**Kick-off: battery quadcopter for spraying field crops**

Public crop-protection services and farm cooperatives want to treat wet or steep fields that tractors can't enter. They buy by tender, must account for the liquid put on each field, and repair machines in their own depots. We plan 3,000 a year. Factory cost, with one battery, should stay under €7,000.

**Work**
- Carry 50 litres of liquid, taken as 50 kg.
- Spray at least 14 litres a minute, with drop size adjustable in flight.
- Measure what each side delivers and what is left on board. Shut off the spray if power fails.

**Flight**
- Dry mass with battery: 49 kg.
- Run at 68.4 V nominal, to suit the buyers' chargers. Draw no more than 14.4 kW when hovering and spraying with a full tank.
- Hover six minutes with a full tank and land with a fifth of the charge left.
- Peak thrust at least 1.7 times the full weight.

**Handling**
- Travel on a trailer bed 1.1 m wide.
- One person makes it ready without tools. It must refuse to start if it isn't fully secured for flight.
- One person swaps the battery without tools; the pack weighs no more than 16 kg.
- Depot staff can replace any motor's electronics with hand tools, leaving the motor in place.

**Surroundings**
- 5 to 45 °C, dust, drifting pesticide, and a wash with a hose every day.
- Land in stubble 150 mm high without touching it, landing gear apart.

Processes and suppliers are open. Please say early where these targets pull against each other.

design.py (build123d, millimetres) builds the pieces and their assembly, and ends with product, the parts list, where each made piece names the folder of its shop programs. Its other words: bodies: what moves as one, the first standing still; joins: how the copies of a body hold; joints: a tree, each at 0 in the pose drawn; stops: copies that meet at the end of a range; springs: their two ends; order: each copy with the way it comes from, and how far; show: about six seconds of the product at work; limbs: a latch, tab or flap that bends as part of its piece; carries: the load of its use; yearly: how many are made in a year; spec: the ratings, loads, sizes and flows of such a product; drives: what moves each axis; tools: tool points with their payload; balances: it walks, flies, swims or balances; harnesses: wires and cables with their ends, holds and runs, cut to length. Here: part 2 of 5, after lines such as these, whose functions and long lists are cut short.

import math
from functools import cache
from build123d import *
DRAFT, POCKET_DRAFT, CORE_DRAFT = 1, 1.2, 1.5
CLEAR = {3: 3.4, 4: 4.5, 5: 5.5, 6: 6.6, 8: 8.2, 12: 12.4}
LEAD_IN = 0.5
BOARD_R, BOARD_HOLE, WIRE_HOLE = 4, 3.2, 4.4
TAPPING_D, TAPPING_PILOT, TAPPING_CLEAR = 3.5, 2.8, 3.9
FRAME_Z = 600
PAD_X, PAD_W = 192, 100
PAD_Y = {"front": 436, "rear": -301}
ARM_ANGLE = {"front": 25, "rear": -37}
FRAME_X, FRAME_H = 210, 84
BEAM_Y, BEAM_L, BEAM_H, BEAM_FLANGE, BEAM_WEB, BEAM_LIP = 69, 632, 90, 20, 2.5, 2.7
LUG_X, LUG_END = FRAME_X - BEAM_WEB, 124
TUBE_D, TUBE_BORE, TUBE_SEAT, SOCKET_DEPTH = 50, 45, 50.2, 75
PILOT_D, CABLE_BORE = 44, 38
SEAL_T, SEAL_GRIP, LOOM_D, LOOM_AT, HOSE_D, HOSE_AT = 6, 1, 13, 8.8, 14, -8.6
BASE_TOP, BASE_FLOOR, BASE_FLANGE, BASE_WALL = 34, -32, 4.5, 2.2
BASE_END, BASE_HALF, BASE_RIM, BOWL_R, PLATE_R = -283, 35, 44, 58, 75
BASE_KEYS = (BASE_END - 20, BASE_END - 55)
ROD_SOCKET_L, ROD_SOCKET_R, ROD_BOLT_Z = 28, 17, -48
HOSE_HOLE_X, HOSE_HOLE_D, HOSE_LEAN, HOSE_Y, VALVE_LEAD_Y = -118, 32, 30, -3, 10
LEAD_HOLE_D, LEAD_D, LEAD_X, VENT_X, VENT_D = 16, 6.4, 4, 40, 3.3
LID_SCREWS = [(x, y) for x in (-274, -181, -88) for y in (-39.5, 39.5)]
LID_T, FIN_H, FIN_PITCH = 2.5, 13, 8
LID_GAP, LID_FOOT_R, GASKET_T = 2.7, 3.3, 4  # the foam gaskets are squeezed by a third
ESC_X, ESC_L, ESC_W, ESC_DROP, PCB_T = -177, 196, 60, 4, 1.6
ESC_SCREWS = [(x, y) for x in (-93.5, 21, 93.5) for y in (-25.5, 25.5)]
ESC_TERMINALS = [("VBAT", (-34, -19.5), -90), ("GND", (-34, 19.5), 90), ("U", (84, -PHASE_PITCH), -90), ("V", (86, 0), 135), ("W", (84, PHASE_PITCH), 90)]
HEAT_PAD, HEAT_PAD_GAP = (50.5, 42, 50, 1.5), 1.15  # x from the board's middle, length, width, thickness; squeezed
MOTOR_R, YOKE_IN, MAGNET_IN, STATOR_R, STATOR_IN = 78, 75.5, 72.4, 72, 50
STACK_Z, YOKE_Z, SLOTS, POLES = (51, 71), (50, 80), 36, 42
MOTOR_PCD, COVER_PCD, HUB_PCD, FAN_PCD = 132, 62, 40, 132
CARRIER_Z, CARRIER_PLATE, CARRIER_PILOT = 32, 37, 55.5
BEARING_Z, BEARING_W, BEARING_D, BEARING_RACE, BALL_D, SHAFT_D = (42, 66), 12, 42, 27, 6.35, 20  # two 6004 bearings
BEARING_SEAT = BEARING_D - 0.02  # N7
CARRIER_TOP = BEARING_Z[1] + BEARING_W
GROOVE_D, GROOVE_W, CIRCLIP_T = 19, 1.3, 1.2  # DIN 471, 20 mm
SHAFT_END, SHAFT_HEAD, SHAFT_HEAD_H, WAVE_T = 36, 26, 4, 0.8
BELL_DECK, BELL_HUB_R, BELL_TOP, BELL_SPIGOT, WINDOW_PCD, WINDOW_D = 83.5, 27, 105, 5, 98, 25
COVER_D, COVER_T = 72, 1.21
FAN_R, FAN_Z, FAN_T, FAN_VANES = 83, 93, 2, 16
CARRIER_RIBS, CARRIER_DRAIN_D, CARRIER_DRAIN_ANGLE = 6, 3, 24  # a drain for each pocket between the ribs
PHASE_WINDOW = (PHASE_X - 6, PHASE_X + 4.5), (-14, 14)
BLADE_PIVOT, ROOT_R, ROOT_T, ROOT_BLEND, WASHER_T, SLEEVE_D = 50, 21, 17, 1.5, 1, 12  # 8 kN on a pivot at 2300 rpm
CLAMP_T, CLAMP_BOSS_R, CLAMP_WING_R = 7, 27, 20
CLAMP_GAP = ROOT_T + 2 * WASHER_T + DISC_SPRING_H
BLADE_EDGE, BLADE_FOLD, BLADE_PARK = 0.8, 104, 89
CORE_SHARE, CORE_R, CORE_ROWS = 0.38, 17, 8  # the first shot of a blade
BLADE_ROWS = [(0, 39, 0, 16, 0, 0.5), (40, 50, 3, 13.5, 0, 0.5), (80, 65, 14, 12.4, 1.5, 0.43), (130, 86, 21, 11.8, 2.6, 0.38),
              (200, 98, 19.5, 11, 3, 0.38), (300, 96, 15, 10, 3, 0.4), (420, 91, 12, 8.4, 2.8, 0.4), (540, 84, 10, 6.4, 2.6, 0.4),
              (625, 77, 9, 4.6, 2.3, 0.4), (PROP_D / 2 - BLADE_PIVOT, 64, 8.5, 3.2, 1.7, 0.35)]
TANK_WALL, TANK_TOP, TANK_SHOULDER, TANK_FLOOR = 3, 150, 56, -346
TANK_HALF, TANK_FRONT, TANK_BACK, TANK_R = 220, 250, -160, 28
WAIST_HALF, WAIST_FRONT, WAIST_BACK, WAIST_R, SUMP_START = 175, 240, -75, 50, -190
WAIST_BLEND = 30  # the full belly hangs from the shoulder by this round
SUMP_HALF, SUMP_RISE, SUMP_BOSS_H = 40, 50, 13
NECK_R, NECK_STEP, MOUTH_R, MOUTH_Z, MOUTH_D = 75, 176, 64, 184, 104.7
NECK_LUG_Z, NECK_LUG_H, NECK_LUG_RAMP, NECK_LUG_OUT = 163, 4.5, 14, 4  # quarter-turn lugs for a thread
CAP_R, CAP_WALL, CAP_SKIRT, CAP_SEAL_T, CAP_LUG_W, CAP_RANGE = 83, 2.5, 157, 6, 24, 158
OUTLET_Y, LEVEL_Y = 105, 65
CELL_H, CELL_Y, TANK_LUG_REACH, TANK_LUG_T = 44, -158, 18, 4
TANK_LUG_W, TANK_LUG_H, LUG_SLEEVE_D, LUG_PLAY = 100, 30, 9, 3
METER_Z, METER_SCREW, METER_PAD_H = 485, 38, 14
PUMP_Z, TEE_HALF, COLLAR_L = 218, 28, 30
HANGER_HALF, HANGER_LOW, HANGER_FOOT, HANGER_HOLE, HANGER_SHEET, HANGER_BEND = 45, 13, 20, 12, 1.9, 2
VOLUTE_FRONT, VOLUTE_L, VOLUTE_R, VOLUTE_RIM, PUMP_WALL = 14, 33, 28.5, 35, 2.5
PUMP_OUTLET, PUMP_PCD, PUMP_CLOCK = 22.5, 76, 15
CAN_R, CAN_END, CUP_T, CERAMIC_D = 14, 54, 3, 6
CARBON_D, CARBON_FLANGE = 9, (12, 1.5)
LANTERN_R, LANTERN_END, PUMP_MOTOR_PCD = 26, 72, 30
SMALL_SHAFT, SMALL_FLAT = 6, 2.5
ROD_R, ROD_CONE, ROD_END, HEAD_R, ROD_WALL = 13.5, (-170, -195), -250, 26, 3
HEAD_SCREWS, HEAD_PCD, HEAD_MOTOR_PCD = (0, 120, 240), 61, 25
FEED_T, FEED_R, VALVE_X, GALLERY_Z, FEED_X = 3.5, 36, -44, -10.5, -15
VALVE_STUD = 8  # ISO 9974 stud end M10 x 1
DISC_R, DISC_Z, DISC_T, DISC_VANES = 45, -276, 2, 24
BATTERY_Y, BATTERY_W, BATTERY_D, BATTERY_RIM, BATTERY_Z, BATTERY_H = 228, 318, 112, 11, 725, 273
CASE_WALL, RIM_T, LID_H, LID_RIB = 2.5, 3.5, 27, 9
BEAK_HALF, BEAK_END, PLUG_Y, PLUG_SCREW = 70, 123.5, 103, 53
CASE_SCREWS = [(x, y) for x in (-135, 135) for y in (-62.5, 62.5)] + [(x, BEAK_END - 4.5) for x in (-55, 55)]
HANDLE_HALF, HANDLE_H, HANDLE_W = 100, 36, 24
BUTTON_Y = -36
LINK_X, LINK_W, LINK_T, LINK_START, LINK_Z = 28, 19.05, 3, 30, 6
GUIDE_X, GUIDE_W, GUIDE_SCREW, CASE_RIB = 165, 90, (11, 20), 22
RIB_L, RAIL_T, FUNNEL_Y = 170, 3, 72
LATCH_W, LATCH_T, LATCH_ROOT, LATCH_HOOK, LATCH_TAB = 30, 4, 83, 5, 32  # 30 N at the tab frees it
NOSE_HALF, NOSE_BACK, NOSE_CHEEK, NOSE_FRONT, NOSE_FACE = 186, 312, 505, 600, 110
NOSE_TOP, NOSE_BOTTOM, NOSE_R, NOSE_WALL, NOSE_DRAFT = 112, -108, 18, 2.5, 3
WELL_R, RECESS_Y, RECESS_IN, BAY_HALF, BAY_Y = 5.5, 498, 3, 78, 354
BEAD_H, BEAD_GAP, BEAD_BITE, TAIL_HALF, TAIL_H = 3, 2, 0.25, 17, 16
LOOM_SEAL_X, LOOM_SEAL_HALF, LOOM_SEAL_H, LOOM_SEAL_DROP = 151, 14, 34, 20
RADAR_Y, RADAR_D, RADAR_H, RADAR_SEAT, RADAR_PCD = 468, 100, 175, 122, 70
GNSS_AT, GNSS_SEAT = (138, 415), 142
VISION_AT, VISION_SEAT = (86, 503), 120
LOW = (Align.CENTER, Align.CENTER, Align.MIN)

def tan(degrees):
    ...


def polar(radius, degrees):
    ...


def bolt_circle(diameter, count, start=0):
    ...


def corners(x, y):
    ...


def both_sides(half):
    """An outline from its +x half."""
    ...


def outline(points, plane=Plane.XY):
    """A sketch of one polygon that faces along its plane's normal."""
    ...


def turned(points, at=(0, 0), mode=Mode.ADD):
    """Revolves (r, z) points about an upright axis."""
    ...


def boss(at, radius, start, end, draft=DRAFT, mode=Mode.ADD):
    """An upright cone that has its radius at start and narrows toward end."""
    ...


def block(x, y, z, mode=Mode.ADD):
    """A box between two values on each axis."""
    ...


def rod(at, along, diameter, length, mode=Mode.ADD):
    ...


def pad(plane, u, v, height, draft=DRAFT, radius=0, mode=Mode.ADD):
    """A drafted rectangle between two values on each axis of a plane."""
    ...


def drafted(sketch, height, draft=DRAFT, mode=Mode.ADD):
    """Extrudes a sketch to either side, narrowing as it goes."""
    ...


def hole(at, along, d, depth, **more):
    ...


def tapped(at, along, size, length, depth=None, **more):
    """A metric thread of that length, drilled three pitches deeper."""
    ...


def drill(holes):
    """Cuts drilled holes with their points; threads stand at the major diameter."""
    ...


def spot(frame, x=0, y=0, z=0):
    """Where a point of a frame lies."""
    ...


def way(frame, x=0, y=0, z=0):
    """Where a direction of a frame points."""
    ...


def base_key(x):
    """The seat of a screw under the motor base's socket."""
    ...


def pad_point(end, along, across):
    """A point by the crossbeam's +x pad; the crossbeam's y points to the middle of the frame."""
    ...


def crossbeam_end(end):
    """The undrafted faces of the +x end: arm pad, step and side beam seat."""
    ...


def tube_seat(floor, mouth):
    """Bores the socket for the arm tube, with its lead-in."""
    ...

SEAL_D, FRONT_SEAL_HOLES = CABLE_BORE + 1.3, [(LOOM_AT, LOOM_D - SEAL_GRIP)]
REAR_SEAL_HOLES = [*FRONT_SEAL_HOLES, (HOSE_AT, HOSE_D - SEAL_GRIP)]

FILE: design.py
def cable_seal(holes):
    """Bonded into an end of the arm; it grips what passes through, and keeps it off the metal.
    Each loom is made with a water block at its seals: butyl fills the braid and the gaps between the wires for 20 mm."""
    with BuildPart() as seal:
        with BuildSketch():
            Circle(SEAL_D / 2)
            for y, d in holes:
                with Locations((0, y)):
                    Circle(d / 2, mode=Mode.SUBTRACT)
        extrude(amount=SEAL_T)
    return seal.part


def make_front_cable_seal():
    return cable_seal(FRONT_SEAL_HOLES)


def make_rear_cable_seal():
    return cable_seal(REAR_SEAL_HOLES)


# ---------------------------------------------------------------- motor base and speed controller

def keyhole(radius, half, end, z, blend):
    """The plan of the motor base: a bowl under the motor and a trough toward the arm."""
    with BuildSketch(Plane.XY.offset(z)) as plan:
        Circle(radius)
        Rectangle(-end, 2 * half, align=(Align.MAX, Align.CENTER))
        fillet(plan.vertices().filter_by(lambda v: end < v.X < 0), blend)
        fillet(plan.vertices().group_by(Axis.X)[0], 6)
    return plan.sketch


ROD_TOP = BASE_FLOOR


@cache
def base_room():
    with BuildPart() as room:
        drafted(keyhole(BOWL_R - BASE_WALL, BASE_HALF - BASE_WALL, BASE_END + 4, BASE_TOP, 22), BASE_FLOOR + BASE_WALL - BASE_TOP, CORE_DRAFT)
        fillet(room.edges().group_by(Axis.Z)[0], 2)
    return room.part


@cache
def base_casting():
    under, mouth = BASE_TOP - BASE_FLANGE, BASE_END - SOCKET_DEPTH
    with BuildPart() as base:
        drafted(keyhole(BOWL_R, BASE_HALF, BASE_END - 20, under, 20), BASE_FLOOR - under, CORE_DRAFT)
        fillet(base.edges().group_by(Axis.Z)[0], 4)
        drafted(keyhole(PLATE_R, BASE_RIM, BASE_END - 20, BASE_TOP, 20), -BASE_FLANGE, 3)
        split(bisect_by=Plane.YZ.offset(BASE_END))
        add(base_room(), mode=Mode.SUBTRACT)
        revolve(outline([(BASE_END, 0), (BASE_END, 28.8), (mouth, 27.6), (mouth, 0)]), Axis.X)
        pad(Plane.YZ.offset(BASE_END), (-8, 8), (BASE_FLOOR + 1, -20), -SOCKET_DEPTH)
        bore = [(BASE_END + 9, 0), (BASE_END + 9, CABLE_BORE / 2 - 0.1), (BASE_END - 0.5, CABLE_BORE / 2 + 0.1), (BASE_END - 0.5, 24), (mouth, 24.8), (mouth, 0)]
        revolve(outline(bore), Axis.X, mode=Mode.SUBTRACT)
        # Socket for the atomizer's rod, or for a lamp on the front arms
        lip = BASE_FLOOR - ROD_SOCKET_L
        boss((0, 0), ROD_SOCKET_R + 0.5, BASE_FLOOR, lip)
        pad(Plane.XY.offset(BASE_FLOOR), (-7, 7), (-ROD_SOCKET_R - 2, ROD_SOCKET_R + 2), -ROD_SOCKET_L, 0.55)
        boss((0, 0), ROD_R + 0.1, ROD_TOP, lip, -0.6, Mode.SUBTRACT)
        boss((0, 0), LEAD_HOLE_D / 2, BASE_FLOOR, BASE_FLOOR + BASE_WALL, -3, Mode.SUBTRACT)
        boss((HOSE_HOLE_X, 0), HOSE_HOLE_D / 2, BASE_FLOOR, BASE_FLOOR + BASE_WALL, -3, Mode.SUBTRACT)
    return base.part


ROD_BOLT_SEAT = ROD_SOCKET_R + 2 + (ROD_BOLT_Z + 2 - BASE_FLOOR) * tan(0.55)
BASE_HOLES = [*(hole((x, y, BASE_TOP), (0, 0, -1), CLEAR[6], 6) for x, y in bolt_circle(MOTOR_PCD, 4, 45)),
              *(tapped((x, y, BASE_TOP), (0, 0, -1), 4, 6) for x, y in LID_SCREWS),
              *(tapped(base_key(x).position, way(base_key(x), z=-1), 5, 8) for x in BASE_KEYS),
              *(hole((0, s * ROD_BOLT_SEAT, ROD_BOLT_Z), (0, -s, 0), CLEAR[5], 7) for s in (1, -1)),
              hole((VENT_X, 0, BASE_FLOOR), (0, 0, 1), VENT_D, 4)]


def make_motor_base():
    with BuildPart() as base:
        add(base_casting())
        tube_seat(BASE_END, BASE_END - SOCKET_DEPTH)
        drill(BASE_HOLES)
    return base.part


@cache
def lid_casting():
    """The speed controller's finned lid; the board hangs under it, and six feet limit its gasket's squeeze."""
    x, length, width, _ = HEAT_PAD
    with BuildPart() as lid:
        with BuildSketch() as plan:
            with Locations(((BASE_END - PLATE_R) / 2 + 5 - ESC_X, 0)):
                Rectangle(-BASE_END - PLATE_R + 10, 2 * BASE_RIM)
            with Locations((-ESC_X, 0)):
                Circle(PLATE_R + 0.5, mode=Mode.SUBTRACT)
            fillet(plan.vertices(), 2)
        drafted(plan.sketch, LID_T, 3)
        for k in range(-4, 5):
            pad(Plane.XY.offset(LID_T), (-44, ESC_L / 2 - 8), (k * FIN_PITCH - 1.3, k * FIN_PITCH + 1.3), FIN_H, 2.5, 1.2)
        pad(Plane.XY, (x - length / 2 - 1, x + length / 2 + 1), (-width / 2 - 1, width / 2 + 1), HEAT_PAD_GAP - ESC_DROP, 5, 2)
        for at in ESC_SCREWS:
            boss(at, 3.8, 0, -ESC_DROP, 3)
            boss(at, 3.8, LID_T, LID_T + 4, 3)
        for x, y in LID_SCREWS:
            boss((x - ESC_X, y), LID_FOOT_R, -LID_GAP, 0, -3)
    return lid.part


LID_HOLES = [*(hole((x - ESC_X, y, -LID_GAP), (0, 0, 1), CLEAR[4], LID_GAP + 4) for x, y in LID_SCREWS),
             *(tapped((x, y, -ESC_DROP), (0, 0, 1), 3, 6) for x, y in ESC_SCREWS)]


def make_controller_lid():
    with BuildPart() as lid:
        add(lid_casting())
        drill(LID_HOLES)
    return lid.part


def make_lid_gasket():
    """A closed loop inside the lid's feet: three sides lie on the motor base, and the hollow end presses on the stator carrier's rim."""
    outer, inner = LID_SCREWS[1][1] - LID_FOOT_R - 0.2, ESC_W / 2 + 1
    with BuildPart() as gasket:
        block((BASE_END, 8 - PLATE_R), (-outer, outer), (0, GASKET_T))
        Cylinder(PLATE_R - 1.3, GASKET_T, align=LOW, mode=Mode.SUBTRACT)
        pad(Plane.XY, (BASE_END + 6, ESC_X + ESC_L / 2), (-inner, inner), GASKET_T, 0, BOARD_R, Mode.SUBTRACT)
    return gasket.part


def make_controller_board():
    with BuildPart() as board:
        with BuildSketch():
            RectangleRounded(ESC_L, ESC_W, BOARD_R)
            with Locations(*ESC_SCREWS):
                Circle(BOARD_HOLE / 2, mode=Mode.SUBTRACT)
            with Locations(*(at for _, at, _ in ESC_TERMINALS)):
                Circle(WIRE_HOLE / 2, mode=Mode.SUBTRACT)
        extrude(amount=PCB_T)
    return board.part


# ---------------------------------------------------------------- rotor motor

CARRIER_FLOOR, CARRIER_NECK, STATOR_SEAT = CARRIER_PLATE - 1, 19, STATOR_IN - 0.02


def carrier_body(stock):
    """The stator carrier, with that much stock on its turned faces."""
    r, lean = BEARING_SEAT / 2 - stock, 0.6 if stock else 0
    lower_seat, upper_seat = BEARING_Z[0] + BEARING_W - stock, BEARING_Z[1] + stock
    with BuildPart() as carrier:
        turned([(r, CARRIER_Z - stock), (CARRIER_PILOT + stock, CARRIER_Z - stock), (CARRIER_PILOT + 1.5 * stock, BASE_TOP - stock),
                (PLATE_R, BASE_TOP - stock), (PLATE_R - 0.2, CARRIER_PLATE), (STATOR_IN + 2.2, CARRIER_PLATE),
                (STATOR_IN + 1.9, STACK_Z[0] + stock), (STATOR_SEAT + stock + lean / 2, STACK_Z[0] + stock), (STATOR_SEAT + stock, STACK_Z[1]),
                (STATOR_IN - 2.2, STACK_Z[1]), (STATOR_IN - 3, CARRIER_FLOOR), (25.2, CARRIER_FLOOR), (24.2, CARRIER_TOP + stock),
                (r, CARRIER_TOP + stock), (r - lean / 2, upper_seat), (CARRIER_NECK - stock - lean / 2, upper_seat),
                (CARRIER_NECK - stock, lower_seat), (r - lean / 2, lower_seat)])
        for k in range(CARRIER_RIBS):
            pad(Plane.XY.offset(CARRIER_FLOOR).rotated((0, 0, 360 * (k + 0.5) / CARRIER_RIBS)), (23, STATOR_IN - 1.2), (-1.6, 1.6), 28, CORE_DRAFT)
        for at in bolt_circle(COVER_PCD, 3):
            boss(at, 3.5, CARRIER_FLOOR, CARRIER_FLOOR + 6, 3)  # they keep the cover's threads blind
        for at in bolt_circle(MOTOR_PCD, 4, 45):
            boss(at, 6.5, CARRIER_PLATE, BASE_TOP + 8.5, 3)
        pad(Plane.XY.offset(CARRIER_PLATE), *PHASE_WINDOW, -8, 3, 4, Mode.SUBTRACT)
    return carrier.part


CARRIER_HOLES = [*(tapped((x, y, BASE_TOP), (0, 0, 1), 6, 12) for x, y in bolt_circle(MOTOR_PCD, 4, 45)),
                 *(tapped((x, y, CARRIER_Z), (0, 0, 1), 3, 6) for x, y in bolt_circle(COVER_PCD, 3)),
                 *(hole((x, y, CARRIER_PLATE + CARRIER_DRAIN_D / 2 + 0.2), (-x, -y, 0), CARRIER_DRAIN_D, 6.5)
                   for x, y in bolt_circle(2 * STATOR_IN + 5, CARRIER_RIBS, CARRIER_DRAIN_ANGLE))]


def make_stator_carrier():
    with BuildPart() as carrier:
        add(carrier_body(0))
        boss((0, 0), BEARING_SEAT / 2 + LEAD_IN, CARRIER_Z, CARRIER_Z + 1, 45, Mode.SUBTRACT)
        boss((0, 0), BEARING_SEAT / 2 + LEAD_IN, CARRIER_TOP, CARRIER_TOP - 1, 45, Mode.SUBTRACT)
        drill(CARRIER_HOLES)
    return carrier.part


BELL_NOSE = CARRIER_TOP + WAVE_T
BELL_RIM = YOKE_Z[1] - BELL_SPIGOT
BELL_OUTSIDE = [(BELL_HUB_R - LEAD_IN, BELL_TOP), (BELL_HUB_R, BELL_TOP - LEAD_IN), (BELL_HUB_R, BELL_DECK + 3), (BELL_HUB_R + 3, BELL_DECK),
                (MOTOR_R - LEAD_IN, BELL_DECK), (MOTOR_R, BELL_DECK - LEAD_IN), (MOTOR_R, YOKE_Z[1])]
BELL_SEAT = [(YOKE_IN - 0.03, YOKE_Z[1]), (YOKE_IN - 0.03, BELL_RIM + LEAD_IN), (YOKE_IN - 0.03 - LEAD_IN, BELL_RIM)]
BELL_HOLES = [*(hole((x, y, BELL_DECK), (0, 0, -1), WINDOW_D, 5) for x, y in bolt_circle(WINDOW_PCD, 8, 22.5)),
              *(tapped((x, y, BELL_TOP), (0, 0, -1), 5, 14) for x, y in bolt_circle(HUB_PCD, 4, 45)),
              *(tapped((x, y, BELL_DECK), (0, 0, -1), 3, 5.5) for x, y in bolt_circle(FAN_PCD, 4))]
BELL_INSIDE = [(YOKE_IN - 2.5, BELL_RIM), (YOKE_IN - 4, BELL_NOSE), (SHAFT_D / 2, BELL_NOSE)]


def make_bell():
    with BuildPart() as bell:
        turned([*BELL_OUTSIDE, *BELL_SEAT, *BELL_INSIDE, (SHAFT_D / 2, BELL_TOP - 1), (SHAFT_D / 2 + 1, BELL_TOP)])
        drill(BELL_HOLES)
    return bell.part


def make_yoke():
    with BuildPart() as yoke:
        turned([(YOKE_IN, YOKE_Z[0]), (MOTOR_R, YOKE_Z[0]), (MOTOR_R, YOKE_Z[1]), (YOKE_IN + LEAD_IN, YOKE_Z[1]), (YOKE_IN, YOKE_Z[1] - LEAD_IN)])
    return yoke.part


# The journal is g6: the lower bearing locates it, and the upper one slides, so that the wave spring preloads both
JOURNAL_D, PRESS_D, PILOT_R = SHAFT_D - 0.02, SHAFT_D + 0.07, SHAFT_HEAD / 2 - 0.03


def make_rotor_shaft():
    r, groove, top = JOURNAL_D / 2, BEARING_Z[0] - CIRCLIP_T, BELL_TOP + SHAFT_HEAD_H
    with BuildPart() as shaft:
        turned([(0, SHAFT_END), (r - 1, SHAFT_END), (r, SHAFT_END + 1), (r, groove), (GROOVE_D / 2, groove), (GROOVE_D / 2, groove + GROOVE_W),
                (r, groove + GROOVE_W), (r, BELL_NOSE + 1), (PRESS_D / 2, BELL_NOSE + 2), (PRESS_D / 2, BELL_TOP), (PILOT_R, BELL_TOP),
                (PILOT_R, top - LEAD_IN), (PILOT_R - LEAD_IN, top), (0, top)])
    return shaft.part


def make_bearing_cover():
    with BuildPart() as cover:
        with BuildSketch():
            Circle(COVER_D / 2)
            with PolarLocations(COVER_PCD / 2, 3):
                Circle(CLEAR[3] / 2, mode=Mode.SUBTRACT)
        extrude(amount=COVER_T)
    return cover.part


def make_cooling_cover():
    """A radial fan on the bell: it draws air up through the windings and keeps spray out."""
    top = FAN_Z + FAN_T
    with BuildPart() as cover:
        turned([(BELL_HUB_R + 0.3, FAN_Z), (FAN_R, FAN_Z), (FAN_R - 0.1, top - 0.6), (FAN_R - 0.7, top), (BELL_HUB_R + 0.4, top)])
        for k in range(FAN_VANES):
            pad(Plane.XY.offset(FAN_Z).rotated((0, 0, 360 * (k + 0.5) / FAN_VANES)), (48, MOTOR_R - 1), (-0.7, 0.7), BELL_DECK - FAN_Z)
        for at in bolt_circle(FAN_PCD, 4):
            boss(at, 5.3, FAN_Z, BELL_DECK)
            boss(at, 3.6, top, BELL_DECK + FAN_T, DRAFT, Mode.SUBTRACT)
            with Locations(at):
                Hole(CLEAR[3] / 2)
    return cover.part


# ---------------------------------------------------------------- propeller

def clamp_forging(stock):
    """A propeller clamp with that much stock on its milled faces."""
    with BuildPart() as clamp:
        with BuildSketch(Plane.XY.offset(-1)) as plan:
            big, small = CLAMP_BOSS_R + 2, CLAMP_WING_R + 2
            angle = math.degrees(math.acos((big - small) / BLADE_PIVOT))
            a, b = Vector(polar(big, angle)), Vector(polar(small, angle)) + Vector(BLADE_PIVOT, 0)
            with BuildLine():
                for s in (1, -1):
                    Line((s * a.X, -s * a.Y), (s * b.X, -s * b.Y))
                    ThreePointArc((s * b.X, -s * b.Y), (s * (BLADE_PIVOT + small), 0), b * s)
                    Line(b * s, a * s)
                    ThreePointArc(a * s, (0, s * big), (-s * a.X, s * a.Y))
            make_face()
        drafted(plan.sketch, CLAMP_T, 5)
        boss((0, 0), CLAMP_BOSS_R + 0.5, CLAMP_T - 1, CLAMP_T + CLAMP_GAP / 2 + stock, 5)
        for x in (BLADE_PIVOT, -BLADE_PIVOT):
            boss((x, 0), CLAMP_WING_R, CLAMP_T - 1, CLAMP_T + stock, 5)
        if not stock:
            split(bisect_by=Plane.XY)
    return clamp.part


def make_propeller_clamp():
    with BuildPart() as clamp:
        add(clamp_forging(0))
        Hole(SHAFT_HEAD / 2)
        with PolarLocations(HUB_PCD / 2, 4, 45):
            Hole(CLEAR[5] / 2)
        with PolarLocations(BLADE_PIVOT, 2):
            Hole(CLEAR[8] / 2)
    return clamp.part


def blade_line(row, side, hand=1, shares=(0, 0.03, 0.1, 0.23, 0.4, 0.58, 0.75, 0.88, 0.96, 1)):
    """Points from leading to trailing edge of a section's upper face (1), camber line (0) or lower face (-1)."""
    x, chord, pitch, thickness, camber, ahead = row
    width, nose = chord * math.cos(math.radians(pitch)), 0.5 * min(camber / 1.5, 1)
    points = []
    for u in shares:
        y, fullness = (ahead - u) * width, math.sin(math.pi * u ** (1 - nose))
        half = BLADE_EDGE / 2 + (thickness - BLADE_EDGE) / 2 * abs(fullness) ** (0.6 + 1.2 * nose)
        points.append((x, hand * y, y * tan(pitch) + camber * (6.75 * u * (1 - u) ** 2 - 0.8) + side * half))
    return points


def core_line(row, side, hand=1):
    """The same for the core, which lies in the thick part of the section."""
    start, end = (0.03, 0.6) if row[4] else (0.1, 0.88)
    return blade_line(row, side * CORE_SHARE, hand, [start + (end - start) * u for u in (0, 0.12, 0.35, 0.65, 1)])


def blade_loft(rows, line, ruled=False):
    with BuildPart() as body:
        for row in rows:
            with BuildSketch(Plane.YZ.offset(row[0])):
                with BuildLine():
                    upper, lower = ([p[1:] for p in line(row, side)] for side in (1, -1))
                    add([Edge.make_spline([Vector(p) for p in face], parameters=list(range(len(face)))) for face in (upper, lower)])
                    Line(upper[0], lower[0])
                    Line(upper[-1], lower[-1])
                make_face()
        loft(ruled=ruled)
    return body.part


@cache
def make_ccw_blade_core():
    with BuildPart() as core:
        add(blade_loft(BLADE_ROWS[:CORE_ROWS], core_line, ruled=True))
        for side in (1, -1):
            boss((0, 0), CORE_R, 0, side * CORE_SHARE * ROOT_T / 2, 3)
        Hole(SLEEVE_D / 2 + 0.1)
    return core.part


@cache
def blade_outside():
    with BuildPart() as blade:
        add(blade_loft(BLADE_ROWS, blade_line))
        rim = [(0, ROOT_T / 2), (ROOT_R - ROOT_BLEND - 0.3, ROOT_T / 2), (ROOT_R - 0.3, ROOT_T / 2 - ROOT_BLEND)]
        turned([*rim, (ROOT_R, 0), *((r, -z) for r, z in reversed(rim))])
        Hole(SLEEVE_D / 2 + 0.1)
    return blade.part


@cache
def make_ccw_blade():
    """Solid and thickest at a quarter chord, so that it holds its pitch; it is moulded over a core of the same plastic, and so has no voids."""
    with BuildPart() as blade:
        add(blade_outside())
        add(make_ccw_blade_core(), mode=Mode.SUBTRACT)
    return blade.part


def make_cw_blade_core():
    with BuildPart() as core:
        mirror(make_ccw_blade_core(), Plane.XZ)
    return core.part


def make_cw_blade():
    with BuildPart() as blade:
        mirror(make_ccw_blade(), Plane.XZ)
    return blade.part


# ---------------------------------------------------------------- tank

def from_views(plan, side, front):
    """The solid that has these outlines from above (x, y), from the side (y, z) and from the front (x, z)."""
    with BuildPart() as core:
        extrude(outline(plan), 1000, both=True)
        extrude(outline(side, Plane.YZ), 1000, both=True, mode=Mode.INTERSECT)
        extrude(outline(front, Plane.XZ), 1000, both=True, mode=Mode.INTERSECT)
    return core.part


def rounded(core, radius):
    """A core grown by a radius, which rounds all its edges."""
    with BuildPart() as body:
        add(core)
        offset(amount=radius, kind=Kind.ARC)
    return body.part


SUMP_RUN = WAIST_HALF - WAIST_R + 10 - SUMP_HALF
SUMP_SLOPE = math.degrees(math.atan2(SUMP_RISE, SUMP_RUN))


def neck_lug(inset):
    """A ramp draws the cap down as it turns clockwise, and a stop ends the turn; the wall's inside sinks in behind it."""
    half, low, outer, top = CAP_LUG_W / 2, NECK_LUG_Z - 3, NECK_R + NECK_LUG_OUT, NECK_LUG_Z + NECK_LUG_H
    entry = 4 - half - NECK_LUG_RAMP
    side_view = [(entry, top), (entry, NECK_LUG_Z + 2.5), (4 - half, NECK_LUG_Z), (half, NECK_LUG_Z), (half, low), (half + 3.5, low), (half + 3.5, top)]
    with BuildPart() as lug:
        if inset:
            turned([(NECK_R - inset - 0.6, NECK_LUG_Z), (NECK_R - inset + 0.6, NECK_LUG_Z + 1), (NECK_R - inset + 0.6, top - 1), (NECK_R - inset - 0.6, top)])
        else:
            turned([(NECK_R - 1, low), (outer, low), (outer, top - 1), (NECK_R - 1, top)])
        extrude(outline(side_view, Plane.XZ), -outer, mode=Mode.INTERSECT)
    return lug.part


@cache
def tank_body(inset):
    """The tank's outside, or with an inset of one wall its inside."""
    slope = tan(CORE_DRAFT)
    x, front, back, top, under = TANK_HALF - TANK_R, TANK_FRONT - TANK_R, TANK_BACK + TANK_R, TANK_TOP - TANK_R, TANK_SHOULDER + TANK_R
    head = from_views(both_sides([(x - 22, back), (x, back + 20), (x, 35), (x - 5, 110), (x - 22, 180), (x - 50, front)]),
                      [(back, under + 3), (0, under), (front, under + 3), (front, top - 6), (0, top), (back, top - 4)], corners(300, 300))
    x, front, back, floor = WAIST_HALF - WAIST_R, WAIST_FRONT - WAIST_R, WAIST_BACK + WAIST_R, TANK_FLOOR + WAIST_R
    belly = from_views(both_sides([(x + back * slope, back), (x, 0), (x - 3, front - 25), (x - 22, front)]),
                       [(back, SUMP_START), (LEVEL_Y - 20, floor), (OUTLET_Y + 50, floor), (front, floor + 30), (front, 62), (back, 62)],
                       both_sides([(SUMP_HALF, floor), (SUMP_HALF + SUMP_RUN, floor + SUMP_RISE), (SUMP_HALF + SUMP_RUN, 100)]))
    front_recess = from_views(both_sides([(62, 125), (70, 300)]), [(125, TANK_TOP + 8), (300, TANK_TOP + 2), (300, 250), (125, 250)], corners(300, 300))
    grip = from_views(both_sides([(100, TANK_BACK - 60), (96, TANK_BACK - 14)]), [(-300, 0), (0, 0), (0, 92), (-300, 100)], corners(300, 300))
    with BuildPart() as tank:
        add(rounded(head, TANK_R - inset))
        add(rounded(belly, WAIST_R - inset))
        fillet(tank.edges(Select.NEW), WAIST_BLEND + inset)
        for recess in (front_recess, grip):
            add(rounded(recess, 26 + inset), mode=Mode.SUBTRACT)
            fillet(tank.edges(Select.NEW), 8 - inset)
        with BuildSketch(Plane.XZ) as neck:
            r, step, mouth = NECK_R - inset, NECK_STEP - inset, MOUTH_R - inset
            Polygon((0, top), (r, top), (r, step), (mouth, step), (mouth, MOUTH_Z - inset), (0, MOUTH_Z - inset), align=None)
            fillet([neck.vertices().sort_by_distance(at)[0] for at in ((r, step), (mouth, MOUTH_Z))], 5.5 - inset)
            fillet(neck.vertices().sort_by_distance((mouth, step))[0], 0.5 + inset)
        revolve(axis=Axis.Z)
        fillet(tank.edges(Select.NEW), 2 + inset)
        add([Rot(0, 0, turn) * neck_lug(inset) for turn in (0, 180)])
    return tank.part


TANK_HOLES = [hole((0, 0, MOUTH_Z), (0, 0, -1), MOUTH_D, 5),
              hole((0, OUTLET_Y, TANK_FLOOR), (0, 0, 1), 20.5, 5), hole((0, LEVEL_Y, TANK_FLOOR), (0, 0, 1), CLEAR[12], 5)]


def make_tank():
    with BuildPart() as tank:
        add(tank_body(0))
        add(tank_body(TANK_WALL), mode=Mode.SUBTRACT)
        drill(TANK_HOLES)
    return tank.part


CAP_SEAT = NECK_STEP + CAP_SEAL_T * 2 / 3  # the foam gasket is squeezed by a third
CAP_TOP, CAP_DISH = MOUTH_Z + 18, MOUTH_Z + 5
CAP_INSIDE = [(CAP_R - CAP_WALL, CAP_SKIRT), (CAP_R - CAP_WALL - 0.4, CAP_SEAT), (MOUTH_R + 2, CAP_SEAT), (MOUTH_R + 1.5, CAP_TOP - CAP_WALL),
              (54, CAP_TOP - CAP_WALL), (46, CAP_DISH - CAP_WALL)]
CAP_LUG_R = NECK_R + 0.8


def cap_windows():
    """Each lug hooks under one of the neck's, and is moulded through the window above it."""
    outer = CAP_R - CAP_WALL
    with BuildPart() as windows:
        turned([(CAP_LUG_R - 0.3, NECK_LUG_Z), (outer, NECK_LUG_Z), (outer + 0.6, CAP_TOP), (CAP_LUG_R - 0.9, CAP_TOP)])
        block((-CAP_LUG_W / 2 - 0.3, CAP_LUG_W / 2 + 0.3), (-100, 100), (0, CAP_TOP), Mode.INTERSECT)
    return windows.part


def make_tank_cap():
    with BuildPart() as cap:
        turned([*CAP_INSIDE, (CLEAR[12] / 2, CAP_DISH - CAP_WALL), (CLEAR[12] / 2, CAP_DISH), (44.5, CAP_DISH), (52.5, CAP_TOP), (MOUTH_R + 2.5, CAP_TOP),
                (MOUTH_R + 4, CAP_TOP - 1.5), (MOUTH_R + 4.5, CAP_SEAT + CAP_WALL), (CAP_R - 1.5, CAP_SEAT + CAP_WALL), (CAP_R - 0.4, CAP_SEAT + 1.4), (CAP_R, CAP_SKIRT)])
        for k in range(12):
            spoke = Plane.XY.offset(CAP_SEAT).rotated((0, 0, 15 + 30 * k))
            pad(spoke.offset(CAP_WALL), (MOUTH_R + 3, CAP_R - 6), (-1.1, 1.1), 16)
            pad(spoke, (NECK_R + 0.3, CAP_R - 2), (-0.9, 0.9), NECK_LUG_Z + NECK_LUG_H + 0.5 - CAP_SEAT)
        with BuildPart():
            add(Pos(0, 0, NECK_LUG_Z - 3) * make_ring(2 * CAP_LUG_R, 2 * (CAP_R - CAP_WALL + 1), 3))
            block((-CAP_LUG_W / 2, CAP_LUG_W / 2), (-100, 100), (0, CAP_TOP), Mode.INTERSECT)
        add(cap_windows(), mode=Mode.SUBTRACT)
    return cap.part


def make_tank_lug():
    """Hot-plate welded across the wall's flat, from shoulder to roof; z points away from the wall.
    The foot lies on a load cell, and its slot takes up the tank's scatter and growth."""
    half, toe = TANK_LUG_W / 2, TANK_LUG_REACH + 14
    gusset = [(1, 1), (TANK_LUG_H - 1, 1), (TANK_LUG_H - 1, TANK_LUG_T - 1), (TANK_LUG_T, toe - 1), (1, toe - 1)]
    with BuildPart() as lug:
        pad(Plane.XZ, (-half - 1, half + 1), (0, TANK_LUG_T), -TANK_LUG_H, 0.55)
        pad(Plane.XZ, (-half - 0.2, half + 0.2), (0.5, toe + 0.2), -TANK_LUG_T, 0)
        for x, _ in both_sides([(13, 0), (half - 6, 0)]):
            with BuildPart():
                pad(Plane.XZ, (x - 2, x + 2), (0, 40), -TANK_LUG_H)
                extrude(outline(gusset, Plane.YZ), half, both=True, mode=Mode.INTERSECT)
        pad(Plane.XZ, (-half, half), (-10, toe), -TANK_LUG_H - 2, DRAFT, 2, Mode.INTERSECT)
        with BuildSketch(Plane.XZ) as slot:
            with Locations((0, TANK_LUG_REACH)):
                SlotCenterToCenter(2 * LUG_PLAY, LUG_SLEEVE_D + 0.1, rotation=90)
        drafted(slot.sketch, -TANK_LUG_T, -DRAFT, Mode.SUBTRACT)
    return lug.part


SUMP_PORTS = [((0, 0), 20), ((0, OUTLET_Y - LEVEL_Y), 12)]
SUMP_HOLES = [tapped((*at, SUMP_BOSS_H), (0, 0, -1), size, SUMP_BOSS_H + 3) for at, size in SUMP_PORTS]


@cache
def sump_moulding():
    """Hot-plate welded under the tank; the tee and the level probe screw into it from outside."""
    with BuildPart() as plate:
        pad(Plane.XY, (-22, 22), (-22, OUTLET_Y - LEVEL_Y + 16), 3, 2, 10)
        for at, size in SUMP_PORTS:
            boss(at, size / 2 + 4.5, SUMP_BOSS_H, 3, -DRAFT)
            boss(at, size / 2 - 1, 0, SUMP_BOSS_H, DRAFT, Mode.SUBTRACT)
    return plate.part


def make_sump_plate():
    with BuildPart() as plate:
        add(sump_moulding())
        drill(SUMP_HOLES)
    return plate.part


def make_meter_pad():
    """Hot-plate welded to the tank; the flow meter, or a pump's hanger, screws to its bosses."""
    with BuildPart() as meter_pad:
        pad(Plane.XY, (-METER_SCREW - 10, METER_SCREW + 10), (-12, 12), 2.5, 2, 6)
        for x in (METER_SCREW, -METER_SCREW):
            boss((x, 0), 4.2, 2.5, METER_PAD_H)
            boss((x, 0), TAPPING_PILOT / 2, METER_PAD_H, 2.5, 0.5, Mode.SUBTRACT)
    return meter_pad.part


# ---------------------------------------------------------------- pump

PUMP_SCREWS = bolt_circle(PUMP_PCD, 4, 45)
RING_GROOVE = (30, 32.7, 1.55)  # for an O-ring 60 x 2


def pump_flange(z):
    with BuildSketch(Plane.XY.offset(z)) as flange:
        Circle(VOLUTE_RIM)
        with Locations(*PUMP_SCREWS):
            Circle(5)
    return flange.sketch


@cache
def volute_moulding():
    floor = VOLUTE_FRONT + PUMP_WALL
    with BuildPart() as volute:
        drafted(pump_flange(VOLUTE_L), -4)
        boss((0, 0), VOLUTE_R + 3.2, VOLUTE_L - 1, VOLUTE_FRONT)
        boss((0, 0), 13.3, VOLUTE_FRONT, 0)
        boss((PUMP_OUTLET, 0), 8.7, VOLUTE_FRONT, 2)
        pad(Plane.XY.offset(VOLUTE_FRONT), (10, 17), (-3, 3), 4 - VOLUTE_FRONT)
        for at in PUMP_SCREWS:
            boss(at, 4, VOLUTE_L - 1, VOLUTE_L - 12)
            boss(at, TAPPING_PILOT / 2, VOLUTE_L, VOLUTE_L - 10.6, 0.5, Mode.SUBTRACT)
        boss((0, 0), VOLUTE_R, VOLUTE_L, floor, 0.6, Mode.SUBTRACT)
        boss((0, 0), 9, floor, 0, DRAFT, Mode.SUBTRACT)
        boss((PUMP_OUTLET, 0), 5, floor, 0, DRAFT, Mode.SUBTRACT)
        inner, outer, depth = RING_GROOVE
        turned([(inner, VOLUTE_L), (inner, VOLUTE_L - depth), (outer, VOLUTE_L - depth), (outer, VOLUTE_L)], mode=Mode.SUBTRACT)
    return volute.part


VOLUTE_HOLES = [tapped((0, 0, 0), (0, 0, 1), 20, 13.5, 17), tapped((PUMP_OUTLET, 0, 2), (0, 0, 1), 12, 11.5, 15)]


def make_volute():
    with BuildPart() as volute:
        add(volute_moulding())
        drill(VOLUTE_HOLES)
    return volute.part


def make_pump_cup():
    """Parts the liquid from the drive magnet, and holds the ceramic pin."""
    with BuildPart() as cup:
        drafted(pump_flange(VOLUTE_L), CUP_T)
        turned([(VOLUTE_R - 2, VOLUTE_L), (VOLUTE_R - 1.9, VOLUTE_L - 2), (VOLUTE_R - 0.5, VOLUTE_L - 2), (VOLUTE_R - 0.1, VOLUTE_L)])
        boss((0, 0), CAN_R + 1.8, VOLUTE_L + CUP_T, CAN_END + 2)
        boss((0, 0), 5, CAN_END + 2, CAN_END + 8)
        boss((0, 0), CAN_R, VOLUTE_L, CAN_END, DRAFT, Mode.SUBTRACT)
        boss((0, 0), (CERAMIC_D - 0.065) / 2, CAN_END, CAN_END + 6, 0, Mode.SUBTRACT)
        with Locations(*PUMP_SCREWS):
            Hole(TAPPING_CLEAR / 2)
    return cup.part

IMPELLER_R, IMPELLER_Z, IMPELLER_HUB = 22, (VOLUTE_FRONT + PUMP_WALL + 1, 26, 28), 7
MAGNET_Z, IMPELLER_FLAT = (38, 52), 6.3


def with_flat(radius, flat, z):
    with BuildSketch(Plane.XY.offset(z)) as section:
        Circle(radius)
        with Locations((flat, 0)):
            Rectangle(radius, 2 * radius, align=(Align.MIN, Align.CENTER), mode=Mode.SUBTRACT)
    return section.sketch


HUB_END, HUB_HEAD_R, HUB_STAKE = CAN_END - 0.6, 7.9, 1


@cache
def impeller_moulding():
    tips, plate, back = IMPELLER_Z
    with BuildPart() as impeller:
        boss((0, 0), IMPELLER_R, back, plate)
        boss((0, 0), IMPELLER_HUB + 1.2, back, MAGNET_Z[0])
        drafted(with_flat(IMPELLER_HUB, IMPELLER_FLAT, MAGNET_Z[0]), HUB_END + HUB_STAKE - MAGNET_Z[0], 0.5)
        for k in range(6):
            pad(Plane.XY.offset(plate).rotated((0, 0, 60 * k)), (6, IMPELLER_R - 1.2), (4.2, 6), tips - plate)
        boss((0, 0), CARBON_D / 2 - 0.2, plate, CAN_END + HUB_STAKE, 0.6, Mode.SUBTRACT)
    return impeller.part


IMPELLER_HOLES = [hole((0, 0, IMPELLER_Z[1]), (0, 0, 1), CARBON_D, CAN_END + HUB_STAKE - IMPELLER_Z[1])]


def make_impeller(staked=True):
    """The flat drives it; the hub's end is heat-staked over the magnet, round a mandrel."""
    with BuildPart() as impeller:
        add(impeller_moulding())
        if staked:
            split(bisect_by=Plane.XY.offset(HUB_END), keep=Keep.BOTTOM)
            boss((0, 0), HUB_HEAD_R, MAGNET_Z[1], HUB_END, 0)
        drill(IMPELLER_HOLES)
    return impeller.part


DRIVE_R, DRIVE_SEAT, DRIVE_FLOOR = 23, 21, (63, 69)
DRIVE_HUB = [(DRIVE_SEAT, MAGNET_Z[0]), (DRIVE_R, MAGNET_Z[0]), (DRIVE_R, DRIVE_FLOOR[1]), (SMALL_SHAFT / 2, DRIVE_FLOOR[1]), (SMALL_SHAFT / 2, DRIVE_FLOOR[0]),
             (DRIVE_SEAT - 2, DRIVE_FLOOR[0]), (DRIVE_SEAT - 2, MAGNET_Z[1]), (DRIVE_SEAT, MAGNET_Z[1])]
DRIVE_SCREW_Z = sum(DRIVE_FLOOR) / 2
DRIVE_HUB_HOLES = [hole((DRIVE_R, 0, DRIVE_SCREW_Z), (-1, 0, 0), CLEAR[3], 11), tapped((12, 0, DRIVE_SCREW_Z), (-1, 0, 0), 3, 10.5)]


def make_drive_hub():
    """Carries the outer magnet round the cup."""
    with BuildPart() as hub:
        turned(DRIVE_HUB)
        drill(DRIVE_HUB_HOLES)
    return hub.part


@cache
def lantern_moulding():
    start = VOLUTE_L + CUP_T
    with BuildPart() as housing:
        drafted(pump_flange(start), 3)
        boss((0, 0), LANTERN_R + PUMP_WALL, start + 1, LANTERN_END + PUMP_WALL)
        fillet(housing.edges().group_by(Axis.Z)[-1], 3)
        boss((0, 0), LANTERN_R, start, LANTERN_END, DRAFT, Mode.SUBTRACT)
        Hole(8.1)
        with PolarLocations(PUMP_MOTOR_PCD / 2, 2, 90):
            Hole(CLEAR[3] / 2)
        with Locations(*PUMP_SCREWS):
            Hole(TAPPING_CLEAR / 2)
    return housing.part


LANTERN_HOLES = [hole((LANTERN_R + PUMP_WALL, 0, DRIVE_SCREW_Z), (-1, 0, 0), 6, 5)]


def make_pump_housing():
    with BuildPart() as housing:
        add(lantern_moulding())
        drill(LANTERN_HOLES)
    return housing.part


HANGER_X, HANGER_ANGLE = TEE_HALF + COLLAR_L + VOLUTE_L + CUP_T + 3, 90 - SUMP_SLOPE
HANGER_CORNER = (FRAME_Z + TANK_FLOOR + WAIST_R - PUMP_Z + (HANGER_X - SUMP_HALF) * tan(SUMP_SLOPE)
                 - (WAIST_R + METER_PAD_H) / math.cos(math.radians(SUMP_SLOPE)))
HANGER_KNEE = HANGER_CORNER - (HANGER_BEND + HANGER_SHEET) * tan(HANGER_ANGLE / 2)
HANGER_AXIS = Pos(0, HANGER_KNEE, HANGER_BEND + HANGER_SHEET)
HANGER_SOLE = HANGER_AXIS * Rot(HANGER_ANGLE, 0, 0) * Pos(0, 0, -HANGER_BEND - HANGER_SHEET)
HANGER_SCREWS = both_sides([polar(PUMP_PCD / 2, angle - PUMP_CLOCK) for angle in (45, 135)])
HANGER_NOTCH = LANTERN_R + PUMP_WALL + 0.8


def make_pump_hanger():
    """Lies under two of the pump's screws, on either side; its foot follows the tank's sloping floor."""
    with BuildPart() as hanger:
        block((-HANGER_HALF, HANGER_HALF), (HANGER_LOW, HANGER_KNEE), (0, HANGER_SHEET))
        revolve(hanger.faces().sort_by(Axis.Y)[-1], Axis(HANGER_AXIS.position, (1, 0, 0)), HANGER_ANGLE)
        pad(Plane(HANGER_SOLE), (-HANGER_HALF, HANGER_HALF), (0, HANGER_FOOT), HANGER_SHEET, 0)
        Hole(HANGER_NOTCH)
        with Locations(*HANGER_SCREWS):
            Hole(CLEAR[4] / 2)
        for x in (METER_SCREW, -METER_SCREW):
            rod(spot(HANGER_SOLE, x, HANGER_HOLE), way(HANGER_SOLE, z=1), CLEAR[4], HANGER_SHEET, Mode.SUBTRACT)
    return hanger.part


# ---------------------------------------------------------------- atomizer

ROD_WAIST = ROD_R + (ROD_TOP - ROD_CONE[0]) * tan(0.6)
ROD_OUTSIDE = [(ROD_R, ROD_TOP), (ROD_WAIST, ROD_CONE[0]), (HEAD_R, ROD_CONE[1]), (HEAD_R + 1, ROD_END)]
ROD_HOLES = [hole((0, s * (ROD_R + 1), ROD_BOLT_Z), (0, -s, 0), CLEAR[5], 6) for s in (1, -1)]


@cache
def rod_moulding():
    with BuildPart() as hanger:
        turned([*ROD_OUTSIDE, *((r - ROD_WALL, z) for r, z in reversed(ROD_OUTSIDE))])
        for angle in HEAD_SCREWS:
            at = polar(HEAD_PCD / 2, angle)
            boss(at, 4.3, ROD_END, ROD_END + 13)
            boss(at, TAPPING_PILOT / 2, ROD_END, ROD_END + 11, 0.5, Mode.SUBTRACT)
    return hanger.part


def make_atomizer_rod():
    with BuildPart() as hanger:
        add(rod_moulding())
        drill(ROD_HOLES)
    return hanger.part


GALLERY_END, GALLERY_FLOOR = VALVE_X - 15, GALLERY_Z - 5.5


@cache
def feed_casting():
    """Carries the disc's motor and the valve; a drilled gallery leads from the valve to the disc's hub."""
    with BuildPart() as plate:
        boss((0, 0), FEED_R, 0, -FEED_T, 3)
        pad(Plane.XY, (VALVE_X, FEED_X + 5), (-4.3, 4.3), GALLERY_FLOOR, CORE_DRAFT, 1)
        pad(Plane.XY, (GALLERY_END, VALVE_X), (-4.9, 4.9), GALLERY_FLOOR, CORE_DRAFT, 1)
        boss((VALVE_X, 0), 9, 0, GALLERY_FLOOR, 2)
        boss((VALVE_X, 0), 4.2, 0, GALLERY_Z - 1, 3, Mode.SUBTRACT)
        turned([(19.5, -FEED_T), (20.2, -18), (22, -18), (22.7, -FEED_T)])
        boss((0, 0), 8.1, 0, -FEED_T, -3, Mode.SUBTRACT)
    return plate.part


FEED_HOLES = [hole((GALLERY_END, 0, GALLERY_Z), (1, 0, 0), 5, FEED_X - GALLERY_END), tapped((GALLERY_END, 0, GALLERY_Z), (1, 0, 0), 6, 8, 10),
              tapped((VALVE_X, 0, 0), (0, 0, -1), 10, VALVE_STUD + 1.5, VALVE_STUD + 3), hole((FEED_X, 0, GALLERY_FLOOR), (0, 0, 1), 5, 5.5),
              *(hole((*polar(HEAD_PCD / 2, a), 0), (0, 0, -1), TAPPING_CLEAR, 5) for a in HEAD_SCREWS),
              *(hole((x, y, 0), (0, 0, -1), CLEAR[3], 5) for x, y in bolt_circle(HEAD_MOTOR_PCD, 2, 90))]


def make_feed_plate():
    with BuildPart() as plate:
        add(feed_casting())
        drill(FEED_HOLES)
    return plate.part


DISC_HUB_H = 10


def make_atomizer_disc():
    with BuildPart() as disc:
        turned([(0, 0), (DISC_R, 0), (DISC_R, 0.8), (DISC_R - 2, DISC_T), (0, DISC_T)])
        boss((0, 0), 5.5, DISC_T, DISC_HUB_H)
        for k in range(DISC_VANES):
            pad(Plane.XY.offset(DISC_T).rotated((0, 0, 360 * k / DISC_VANES)), (25, DISC_R - 2.5), (-0.65, 0.65), 3, 2)
        extrude(with_flat(SMALL_SHAFT / 2 + 0.03, SMALL_FLAT + 0.03, DISC_T), DISC_HUB_H, mode=Mode.SUBTRACT)
        Hole(CLEAR[3] / 2)
    return disc.part


# ---------------------------------------------------------------- battery

def battery_plan(inset=0, z=0):
    """The rim of case and lid, with the beak that reaches over the socket."""
    with BuildSketch(Plane.XY.offset(z)) as plan:
        Rectangle(BATTERY_W + 2 * (BATTERY_RIM - inset), BATTERY_D + 2 * (BATTERY_RIM - inset))
        Rectangle(2 * (BEAK_HALF - inset), BEAK_END - inset, align=(Align.CENTER, Align.MIN))
        nooks = plan.vertices().filter_by(lambda v: abs(v.X) < BATTERY_W / 4 and v.Y < BEAK_END - 20)
        fillet(plan.vertices() - nooks, 12 - inset)
        fillet(plan.vertices().filter_by(lambda v: abs(v.X) < BATTERY_W / 4 and v.Y < BEAK_END - 20), 6 + inset)
    return plan.sketch


PLUG_SIZE = (96, 24)


def make_battery_case():
    x, y = BATTERY_W / 2, BATTERY_D / 2
    with BuildPart() as case:
        pad(Plane.XY, (-x, x), (-y, y), -BATTERY_H, DRAFT, 10)
        fillet(case.edges().group_by(Axis.Z)[0], 3)
        drafted(battery_plan(), -RIM_T)
        for at in (CASE_RIB, -CASE_RIB):
            pad(Plane.XY, (0.3 - GUIDE_X, GUIDE_X - 0.3), (at - 2.5, at + 2.5), -RIB_L, 0.5)
        for k in range(-3, 4):
            pad(Plane.XY, (36 * k - 3, 36 * k + 3), (-y - 0.6, y + 0.6), 25 - BATTERY_H, 0.55)
        pad(Plane.XY, (CASE_WALL - x, x - CASE_WALL), (CASE_WALL - y, y - CASE_WALL), CASE_WALL - BATTERY_H, DRAFT, 7.5, Mode.SUBTRACT)
        with Locations((0, PLUG_Y)):
            Box(PLUG_SIZE[0] + 0.4, PLUG_SIZE[1] + 0.4, 10, mode=Mode.SUBTRACT)
        with Locations(*CASE_SCREWS):
            Cylinder(TAPPING_CLEAR / 2, 10, mode=Mode.SUBTRACT)
        with Locations((PLUG_SCREW, PLUG_Y - 4), (-PLUG_SCREW, PLUG_Y - 4)):
            Cylinder(CLEAR[3] / 2, 10, mode=Mode.SUBTRACT)
    return case.part


@cache
def battery_lid_body(inset):
    with BuildPart() as body:
        drafted(battery_plan(inset), LID_H - inset, 8)
        fillet(body.edges().group_by(Axis.Z)[-1], 5 - inset)
        end, half = BATTERY_W / 2 + BATTERY_RIM - 0.1 - inset, LATCH_W / 2 + 2 - inset
        pad(Plane.XY, (-end, end), (-half, half), LID_H - inset, 0.6)
    return body.part


def make_battery_lid():
    """A ledge at each end takes a guide's latch; with both hands on the handle, the thumbs push the tabs apart."""
    with BuildPart() as lid:
        add(battery_lid_body(0))
        add(battery_lid_body(CASE_WALL), mode=Mode.SUBTRACT)
        with BuildPart():
            for x, _ in both_sides([(HANDLE_HALF - LID_RIB, 0), (HANDLE_HALF + LID_RIB, 0)]):
                pad(Plane.XY.offset(LID_H), (x - 1, x + 1), (-BATTERY_D, BATTERY_D), -16, 0.6)
            add(battery_lid_body(CASE_WALL / 2), mode=Mode.INTERSECT)
        for at in CASE_SCREWS:
            with BuildPart():
                boss(at, 3.5, 0, LID_H, -0.55)
                add(battery_lid_body(CASE_WALL / 2), mode=Mode.INTERSECT)
            boss(at, TAPPING_PILOT / 2, 0, 14, 0.5, Mode.SUBTRACT)
        with Locations((HANDLE_HALF, 0), (-HANDLE_HALF, 0)):
            Hole(CLEAR[5] / 2)
        with Locations((0, BUTTON_Y)):
            Hole(CLEAR[12] / 2)
    return lid.part


HANDLE_FOOT = 4


def make_battery_handle():
    """A bridge, hollow from below, with a screw down each foot."""
    half, top = HANDLE_W / 2, Plane.XY.offset(HANDLE_H)
    with BuildPart() as handle:
        pad(top, (-HANDLE_HALF - half, HANDLE_HALF + half), (-half, half), -12, 2, half - 0.5)
        pad(top.offset(-12), (-HANDLE_HALF, HANDLE_HALF), (3.3 - half, half - 3.3), 9, 2, 3, Mode.SUBTRACT)
        for x in (HANDLE_HALF, -HANDLE_HALF):
            boss((x, 0), 10.5, HANDLE_H - 1, 0, 2)
            boss((x, 0), 7.5, HANDLE_H, HANDLE_FOOT, 2, Mode.SUBTRACT)
            with Locations((x, 0)):
                Hole(CLEAR[5] / 2)
    return handle.part


GUIDE_TOP, GUIDE_CORE, BATTERY_LATCH_OPEN = BATTERY_Z - RIM_T - FRAME_Z, 26, 4.5
LATCH_FACE = BATTERY_W / 2 + BATTERY_RIM + 0.5 - GUIDE_X
LATCH_BARB = BATTERY_Z + LID_H - FRAME_Z + 0.3
LATCH_FRONT = [(LATCH_ROOT - 1, LATCH_FACE), (LATCH_BARB + 13, LATCH_FACE), (LATCH_BARB + LATCH_TAB, LATCH_FACE + 8)]
LATCH_TOOTH = [(LATCH_BARB, LATCH_FACE), (LATCH_BARB + 0.1, LATCH_FACE - LATCH_HOOK), (LATCH_BARB + 1.5, LATCH_FACE - LATCH_HOOK), LATCH_FRONT[1]]


def make_battery_guide():
    """A funnel and rails for the case's ribs, a ledge for its rim and a latch over its lid; z points to the side beam."""
    half, low, deep = GUIDE_W / 2, -38, FRAME_X - BEAM_FLANGE - 1 - GUIDE_X
    outside, web, window, rail = Plane.XY.offset(deep), GUIDE_SCREW[0], LATCH_W / 2 + 2, BATTERY_W / 2 + 0.3 - GUIDE_X
    lane = [(CASE_RIB + 2.8 - (BATTERY_Z - FRAME_Z - y) * tan(0.5), y) for y in (low + 4, FUNNEL_Y)] + [(half - RAIL_T - 0.5, GUIDE_TOP - 4)]
    back = LATCH_FACE + LATCH_T
    with BuildPart() as guide:
        pad(Plane.XY, (-half, half), (low, GUIDE_TOP), deep, DRAFT, 4)
        for x in ((3 - half, -web - 1), (1 - web, web - 1), (web + 1, half - 3)):
            for y in ((low + 3, 44), (46, LATCH_ROOT - LATCH_T)):
                pad(outside, x, y, 2.5 - deep, DRAFT, 1.5, Mode.SUBTRACT)
        pad(outside, (-window, window), (LATCH_ROOT, GUIDE_TOP + 5), -deep, DRAFT, 0, Mode.SUBTRACT)
        for side in (1, -1):
            pad(outside, (side * (window + 2), side * (half - 3)), (LATCH_ROOT - 1.5, GUIDE_TOP - 3), 2.5 - deep, DRAFT, 1.5, Mode.SUBTRACT)
            drafted(outline([*((side * x, y) for x, y in lane), *((side * (x + RAIL_T), y) for x, y in reversed(lane))]), rail, 2)
            wedge = [(low + 5, 0), (low + 5, (low + 5 - GUIDE_TOP) * tan(0.5)), (FUNNEL_Y, -0.2), (FUNNEL_Y + 2, 0)]
            extrude(outline(wedge, Plane.YZ.offset(side * CASE_RIB)), 3.5, both=True)
        # A pack that has missed the funnel stops on this bar, short of the socket
        pad(Plane.XY, (-web, web), (43.5, 46.5), rail, 2, 1)
        for at in corners(*GUIDE_SCREW):
            boss(at, 4.5, 2, LUG_X - GUIDE_X)
            boss(at, TAPPING_PILOT / 2, LUG_X - GUIDE_X, LUG_X - GUIDE_X - 13, 0.5, Mode.SUBTRACT)
            boss(at, 2.5, 0, GUIDE_CORE, DRAFT, Mode.SUBTRACT)
        with BuildPart():
            leaf = [*LATCH_FRONT, (LATCH_BARB + LATCH_TAB - 1, back + 6.5), (LATCH_BARB + 13, back), (LATCH_ROOT - 1, back)]
            extrude(outline(leaf, Plane.YZ), LATCH_W, both=True)
            pad(Plane.XY, (-LATCH_W / 2, LATCH_W / 2), (0, 2 * LATCH_BARB), deep, DRAFT, 0, Mode.INTERSECT)
        for x in (LATCH_W / 5 * k for k in range(-2, 3)):
            with BuildPart():
                extrude(outline(LATCH_TOOTH, Plane.YZ), LATCH_W, both=True)
                pad(Plane.XY.offset(LATCH_FACE), (x - 1.6, x + 1.6), (0, 2 * LATCH_BARB), -LATCH_HOOK, 2, 0, Mode.INTERSECT)
    return guide.part


LINK_L = PLUG_Y - LINK_START + 18
LINK_HOLES = [hole((0, y, LINK_T), (0, 0, -1), CLEAR[5], 4) for y in (LINK_L / 2 - 9, 9 - LINK_L / 2)]


def make_battery_link():
    with BuildPart() as link:
        Box(LINK_W, LINK_L, LINK_T, align=LOW)
        drill(LINK_HOLES)
    return link.part


# ---------------------------------------------------------------- nose

PEDESTALS = [((0, RADAR_Y), RADAR_D / 2 + 2, RADAR_SEAT), *(((s * GNSS_AT[0], GNSS_AT[1]), 23, GNSS_SEAT) for s in (1, -1)),
             *(((s * VISION_AT[0], VISION_AT[1]), 17, VISION_SEAT) for s in (1, -1))]


def arm_recess(side, inset):
    """Leads the nose's wall along the arm's pad, inside the hinge fork, so that it stands on the crossbeam all the way."""
    x, y = pad_point("front", -RECESS_IN - inset, PAD_W / 3)
    y, ahead = PAD_Y["front"] - y, RECESS_Y + inset
    nook = (side * (x - (ahead - y) * tan(ARM_ANGLE["front"])), ahead)
    with BuildSketch() as recess:
        add(outline([(side * x, y), nook, (side * 230, ahead), (side * 230, y)]))
        fillet(recess.vertices().sort_by_distance(nook)[0], 3 + inset)
    return recess.sketch


@cache
def nose_body(inset):
    """The nose's skin, or a surface that far inside it."""
    r = NOSE_R
    plan = outline(both_sides([(NOSE_HALF - r, NOSE_BACK + r), (NOSE_HALF - r, NOSE_CHEEK - 6), (NOSE_FACE - 9, NOSE_FRONT - r)]))
    top, bottom = NOSE_TOP - r, NOSE_BOTTOM + r
    with BuildPart() as core:
        drafted(plan, top, NOSE_DRAFT)
        drafted(plan, bottom, NOSE_DRAFT)
        side = [(0, bottom), (512, bottom), (NOSE_FRONT, bottom + 58), (NOSE_FRONT, top - 58), (524, top), (0, top)]
        extrude(outline(side, Plane.YZ), NOSE_HALF, both=True, mode=Mode.INTERSECT)
    with BuildPart() as nose:
        add(rounded(core.part, r - inset))
        for at, radius, seat in PEDESTALS:
            boss(at, radius - inset, seat - inset, top, -5)
        bay = Plane.XY.offset(NOSE_TOP + 1)
        pad(bay, (-BAY_HALF - inset, BAY_HALF + inset), (NOSE_BACK - 30, BAY_Y + inset), 20 - NOSE_TOP, DRAFT, 8 + inset, Mode.SUBTRACT)
        for side in (1, -1):
            for height in (NOSE_TOP + 5, NOSE_BOTTOM - 5):
                drafted(arm_recess(side, inset), height, -DRAFT, Mode.SUBTRACT)
    return nose.part


def nose_openings(gap):
    """Room for the crossbeam, the socket's tail and the rear looms' seals: the rims leave a gap round them, and the beads reach into them."""
    deck = FRAME_H / 2
    toe = PAD_Y["front"] - crossbeam_end("front")[0][1] - deck * tan(DRAFT)
    with BuildPart() as room:
        for side, draft in ((1, DRAFT), (-1, 0.55 if gap > 0 else -DRAFT)):
            pad(Plane.XY, (-NOSE_HALF - 10, NOSE_HALF + 10), (NOSE_BACK - 10, toe + gap + deck * (tan(draft) - side * tan(DRAFT))), side * (deck + gap), draft)
            x, half = side * LOOM_SEAL_X, LOOM_SEAL_HALF + gap
            pad(Plane.XY.offset(BEAD_H - deck), (x - half, x + half), (NOSE_BACK - 9, NOSE_BACK + 16), -LOOM_SEAL_H - BEAD_H - gap, NOSE_DRAFT)
        pad(Plane.XY.offset(deck - BEAD_H), (-TAIL_HALF - gap, TAIL_HALF + gap), (BAY_Y - 8, BAY_Y + 8), TAIL_H + BEAD_H + gap)
    return room.part


@cache
def nose_wall():
    with BuildPart() as wall:
        add(nose_body(0))
        add(nose_body(NOSE_WALL), mode=Mode.SUBTRACT)
    return wall.part
